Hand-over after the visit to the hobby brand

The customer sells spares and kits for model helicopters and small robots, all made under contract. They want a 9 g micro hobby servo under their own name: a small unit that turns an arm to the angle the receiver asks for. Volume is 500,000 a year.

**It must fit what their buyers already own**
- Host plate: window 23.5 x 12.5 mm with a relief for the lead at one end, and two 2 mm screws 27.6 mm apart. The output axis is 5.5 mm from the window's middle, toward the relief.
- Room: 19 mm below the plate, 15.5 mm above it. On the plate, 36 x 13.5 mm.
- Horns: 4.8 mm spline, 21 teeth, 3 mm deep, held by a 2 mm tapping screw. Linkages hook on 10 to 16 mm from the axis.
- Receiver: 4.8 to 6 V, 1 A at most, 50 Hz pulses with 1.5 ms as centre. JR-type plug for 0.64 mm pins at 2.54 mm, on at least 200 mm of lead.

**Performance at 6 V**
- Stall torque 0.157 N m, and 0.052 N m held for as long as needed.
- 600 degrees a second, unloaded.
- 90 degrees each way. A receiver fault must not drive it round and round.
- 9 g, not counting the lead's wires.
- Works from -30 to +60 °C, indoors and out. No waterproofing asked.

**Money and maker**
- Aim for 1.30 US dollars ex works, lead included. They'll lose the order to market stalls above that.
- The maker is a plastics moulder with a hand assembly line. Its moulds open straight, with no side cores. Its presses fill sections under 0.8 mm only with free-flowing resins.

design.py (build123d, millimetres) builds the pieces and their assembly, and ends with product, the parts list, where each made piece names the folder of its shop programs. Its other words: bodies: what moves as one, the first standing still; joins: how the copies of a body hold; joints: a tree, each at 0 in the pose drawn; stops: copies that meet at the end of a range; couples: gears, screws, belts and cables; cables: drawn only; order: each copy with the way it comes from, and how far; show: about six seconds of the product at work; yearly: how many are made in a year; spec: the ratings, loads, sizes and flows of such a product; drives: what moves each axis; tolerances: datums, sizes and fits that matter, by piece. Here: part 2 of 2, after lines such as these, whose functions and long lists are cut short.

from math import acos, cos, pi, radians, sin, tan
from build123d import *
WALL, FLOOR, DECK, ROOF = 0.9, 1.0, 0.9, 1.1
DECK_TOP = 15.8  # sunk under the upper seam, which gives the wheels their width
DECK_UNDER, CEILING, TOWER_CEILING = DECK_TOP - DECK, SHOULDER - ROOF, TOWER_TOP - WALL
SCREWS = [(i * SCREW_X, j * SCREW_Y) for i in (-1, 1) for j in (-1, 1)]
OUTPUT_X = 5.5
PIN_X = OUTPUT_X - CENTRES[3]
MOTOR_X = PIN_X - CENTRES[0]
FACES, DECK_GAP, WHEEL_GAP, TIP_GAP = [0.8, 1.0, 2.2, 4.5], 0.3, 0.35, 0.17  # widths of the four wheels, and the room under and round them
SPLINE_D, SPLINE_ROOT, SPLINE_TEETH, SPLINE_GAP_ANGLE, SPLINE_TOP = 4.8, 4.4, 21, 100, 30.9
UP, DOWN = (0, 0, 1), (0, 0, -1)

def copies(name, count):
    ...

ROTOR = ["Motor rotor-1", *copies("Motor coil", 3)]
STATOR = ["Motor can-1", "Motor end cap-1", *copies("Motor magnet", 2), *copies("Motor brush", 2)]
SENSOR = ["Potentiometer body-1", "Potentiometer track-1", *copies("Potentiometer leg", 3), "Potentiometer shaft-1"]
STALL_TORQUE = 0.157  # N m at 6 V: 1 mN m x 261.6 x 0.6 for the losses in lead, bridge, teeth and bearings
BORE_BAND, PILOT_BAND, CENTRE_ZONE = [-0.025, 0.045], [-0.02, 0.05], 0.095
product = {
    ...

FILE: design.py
    "order": [
        {"put": ["Middle case-1"]},
        {"put": SENSOR, "from": DOWN, "travel": 26},
        {"group": "motor with pinion", "steps": [
            {"put": STATOR + ROTOR},
            {"put": ["Motor pinion-1"], "from": UP, "travel": 5},
        ]},
        {"put": ["@motor with pinion"], "from": DOWN, "travel": 20},
        {"put": ["Gear pin-1"], "from": UP, "travel": 14},
        {"put": ["First gear-1"], "from": UP, "travel": 12},
        {"put": ["Second gear-1"], "from": UP, "travel": 12},
        {"put": ["Third gear-1"], "from": UP, "travel": 12},
        # The board is not in yet, so an anvil can back the potentiometer's shaft while the output gear is pressed on.
        {"put": ["Output gear-1"], "from": UP, "travel": 12},
        # The teeth get a film of silicone grease here, which is not drawn
        {"put": ["Top cover-1"], "from": UP, "travel": 16},
        # The board comes programmed and tested from its panel. The pointed tags and legs find their holes, and are soldered with the board seated.
        {"put": ["Control board-1"], "from": DOWN, "travel": 6},
        {"put": ["Bottom cover-1"], "from": DOWN, "travel": 6},
        {"put": copies("Case screw", len(SCREWS)), "from": DOWN, "travel": 24},
        {"put": ["Side label-1"], "from": [0, -1, 0], "travel": 5},
        {"put": ["Top label-1"], "from": UP, "travel": 10},
        # The plug is crimped to the lead beforehand, and comes with the board that the lead is soldered to
        {"put": ["Plug housing-1", *copies("Plug contact", 3)], "from": UP, "travel": 35},
    ],
    "show": [
        {"move": {"output": 85}, "seconds": 1.2},
        {"move": {"output": -85}, "seconds": 2.0},
        {"move": {"output": 45}, "seconds": 1.5},
        {"move": {"output": 0}, "seconds": 1.0},
    ],
    "tolerances": {
        # The three bores of the deck set the centres of the gears, and the pin's hole must always grip.
        "Middle case": {"features": [
            {"at": [PIN_X, 0, DECK_UNDER], "size": [-0.05, 0.02], "position": CENTRE_ZONE},
            {"at": [MOTOR_X, 0, DECK_TOP - DECK / 2], "size": PILOT_BAND, "position": CENTRE_ZONE},
            {"at": [OUTPUT_X, 0, DECK_TOP - DECK / 2], "size": PILOT_BAND, "position": CENTRE_ZONE},
        ]},
        # Running fits are gauged, and keep some play at the tight ends of their bands.
        "Top cover": {"features": [
            {"at": [OUTPUT_X, 0, TOWER_CEILING], "size": [-0.04, 0.055], "position": CENTRE_ZONE},
            {"at": [PIN_X, 0, TOWER_CEILING], "size": PILOT_BAND, "position": CENTRE_ZONE},
        ]},
        "Output gear": {"features": [{"at": [0, SPLINE_D / 2, FACES[3] + 1], "size": [-0.04, 0.035]}]},
        **{name: {"features": [{"at": [0, 0, FACES[k]], "size": BORE_BAND}]} for k, name in enumerate(("First gear", "Second gear", "Third gear"))},
    },
    "spec": {
        "grams": 9,
        "volts": 6,
        "watts": 3.6,  # at stall
        "celsius": [-30, 60],
        "loads": [{"joint": "output", "newton_metres": STALL_TORQUE}],
    },
}
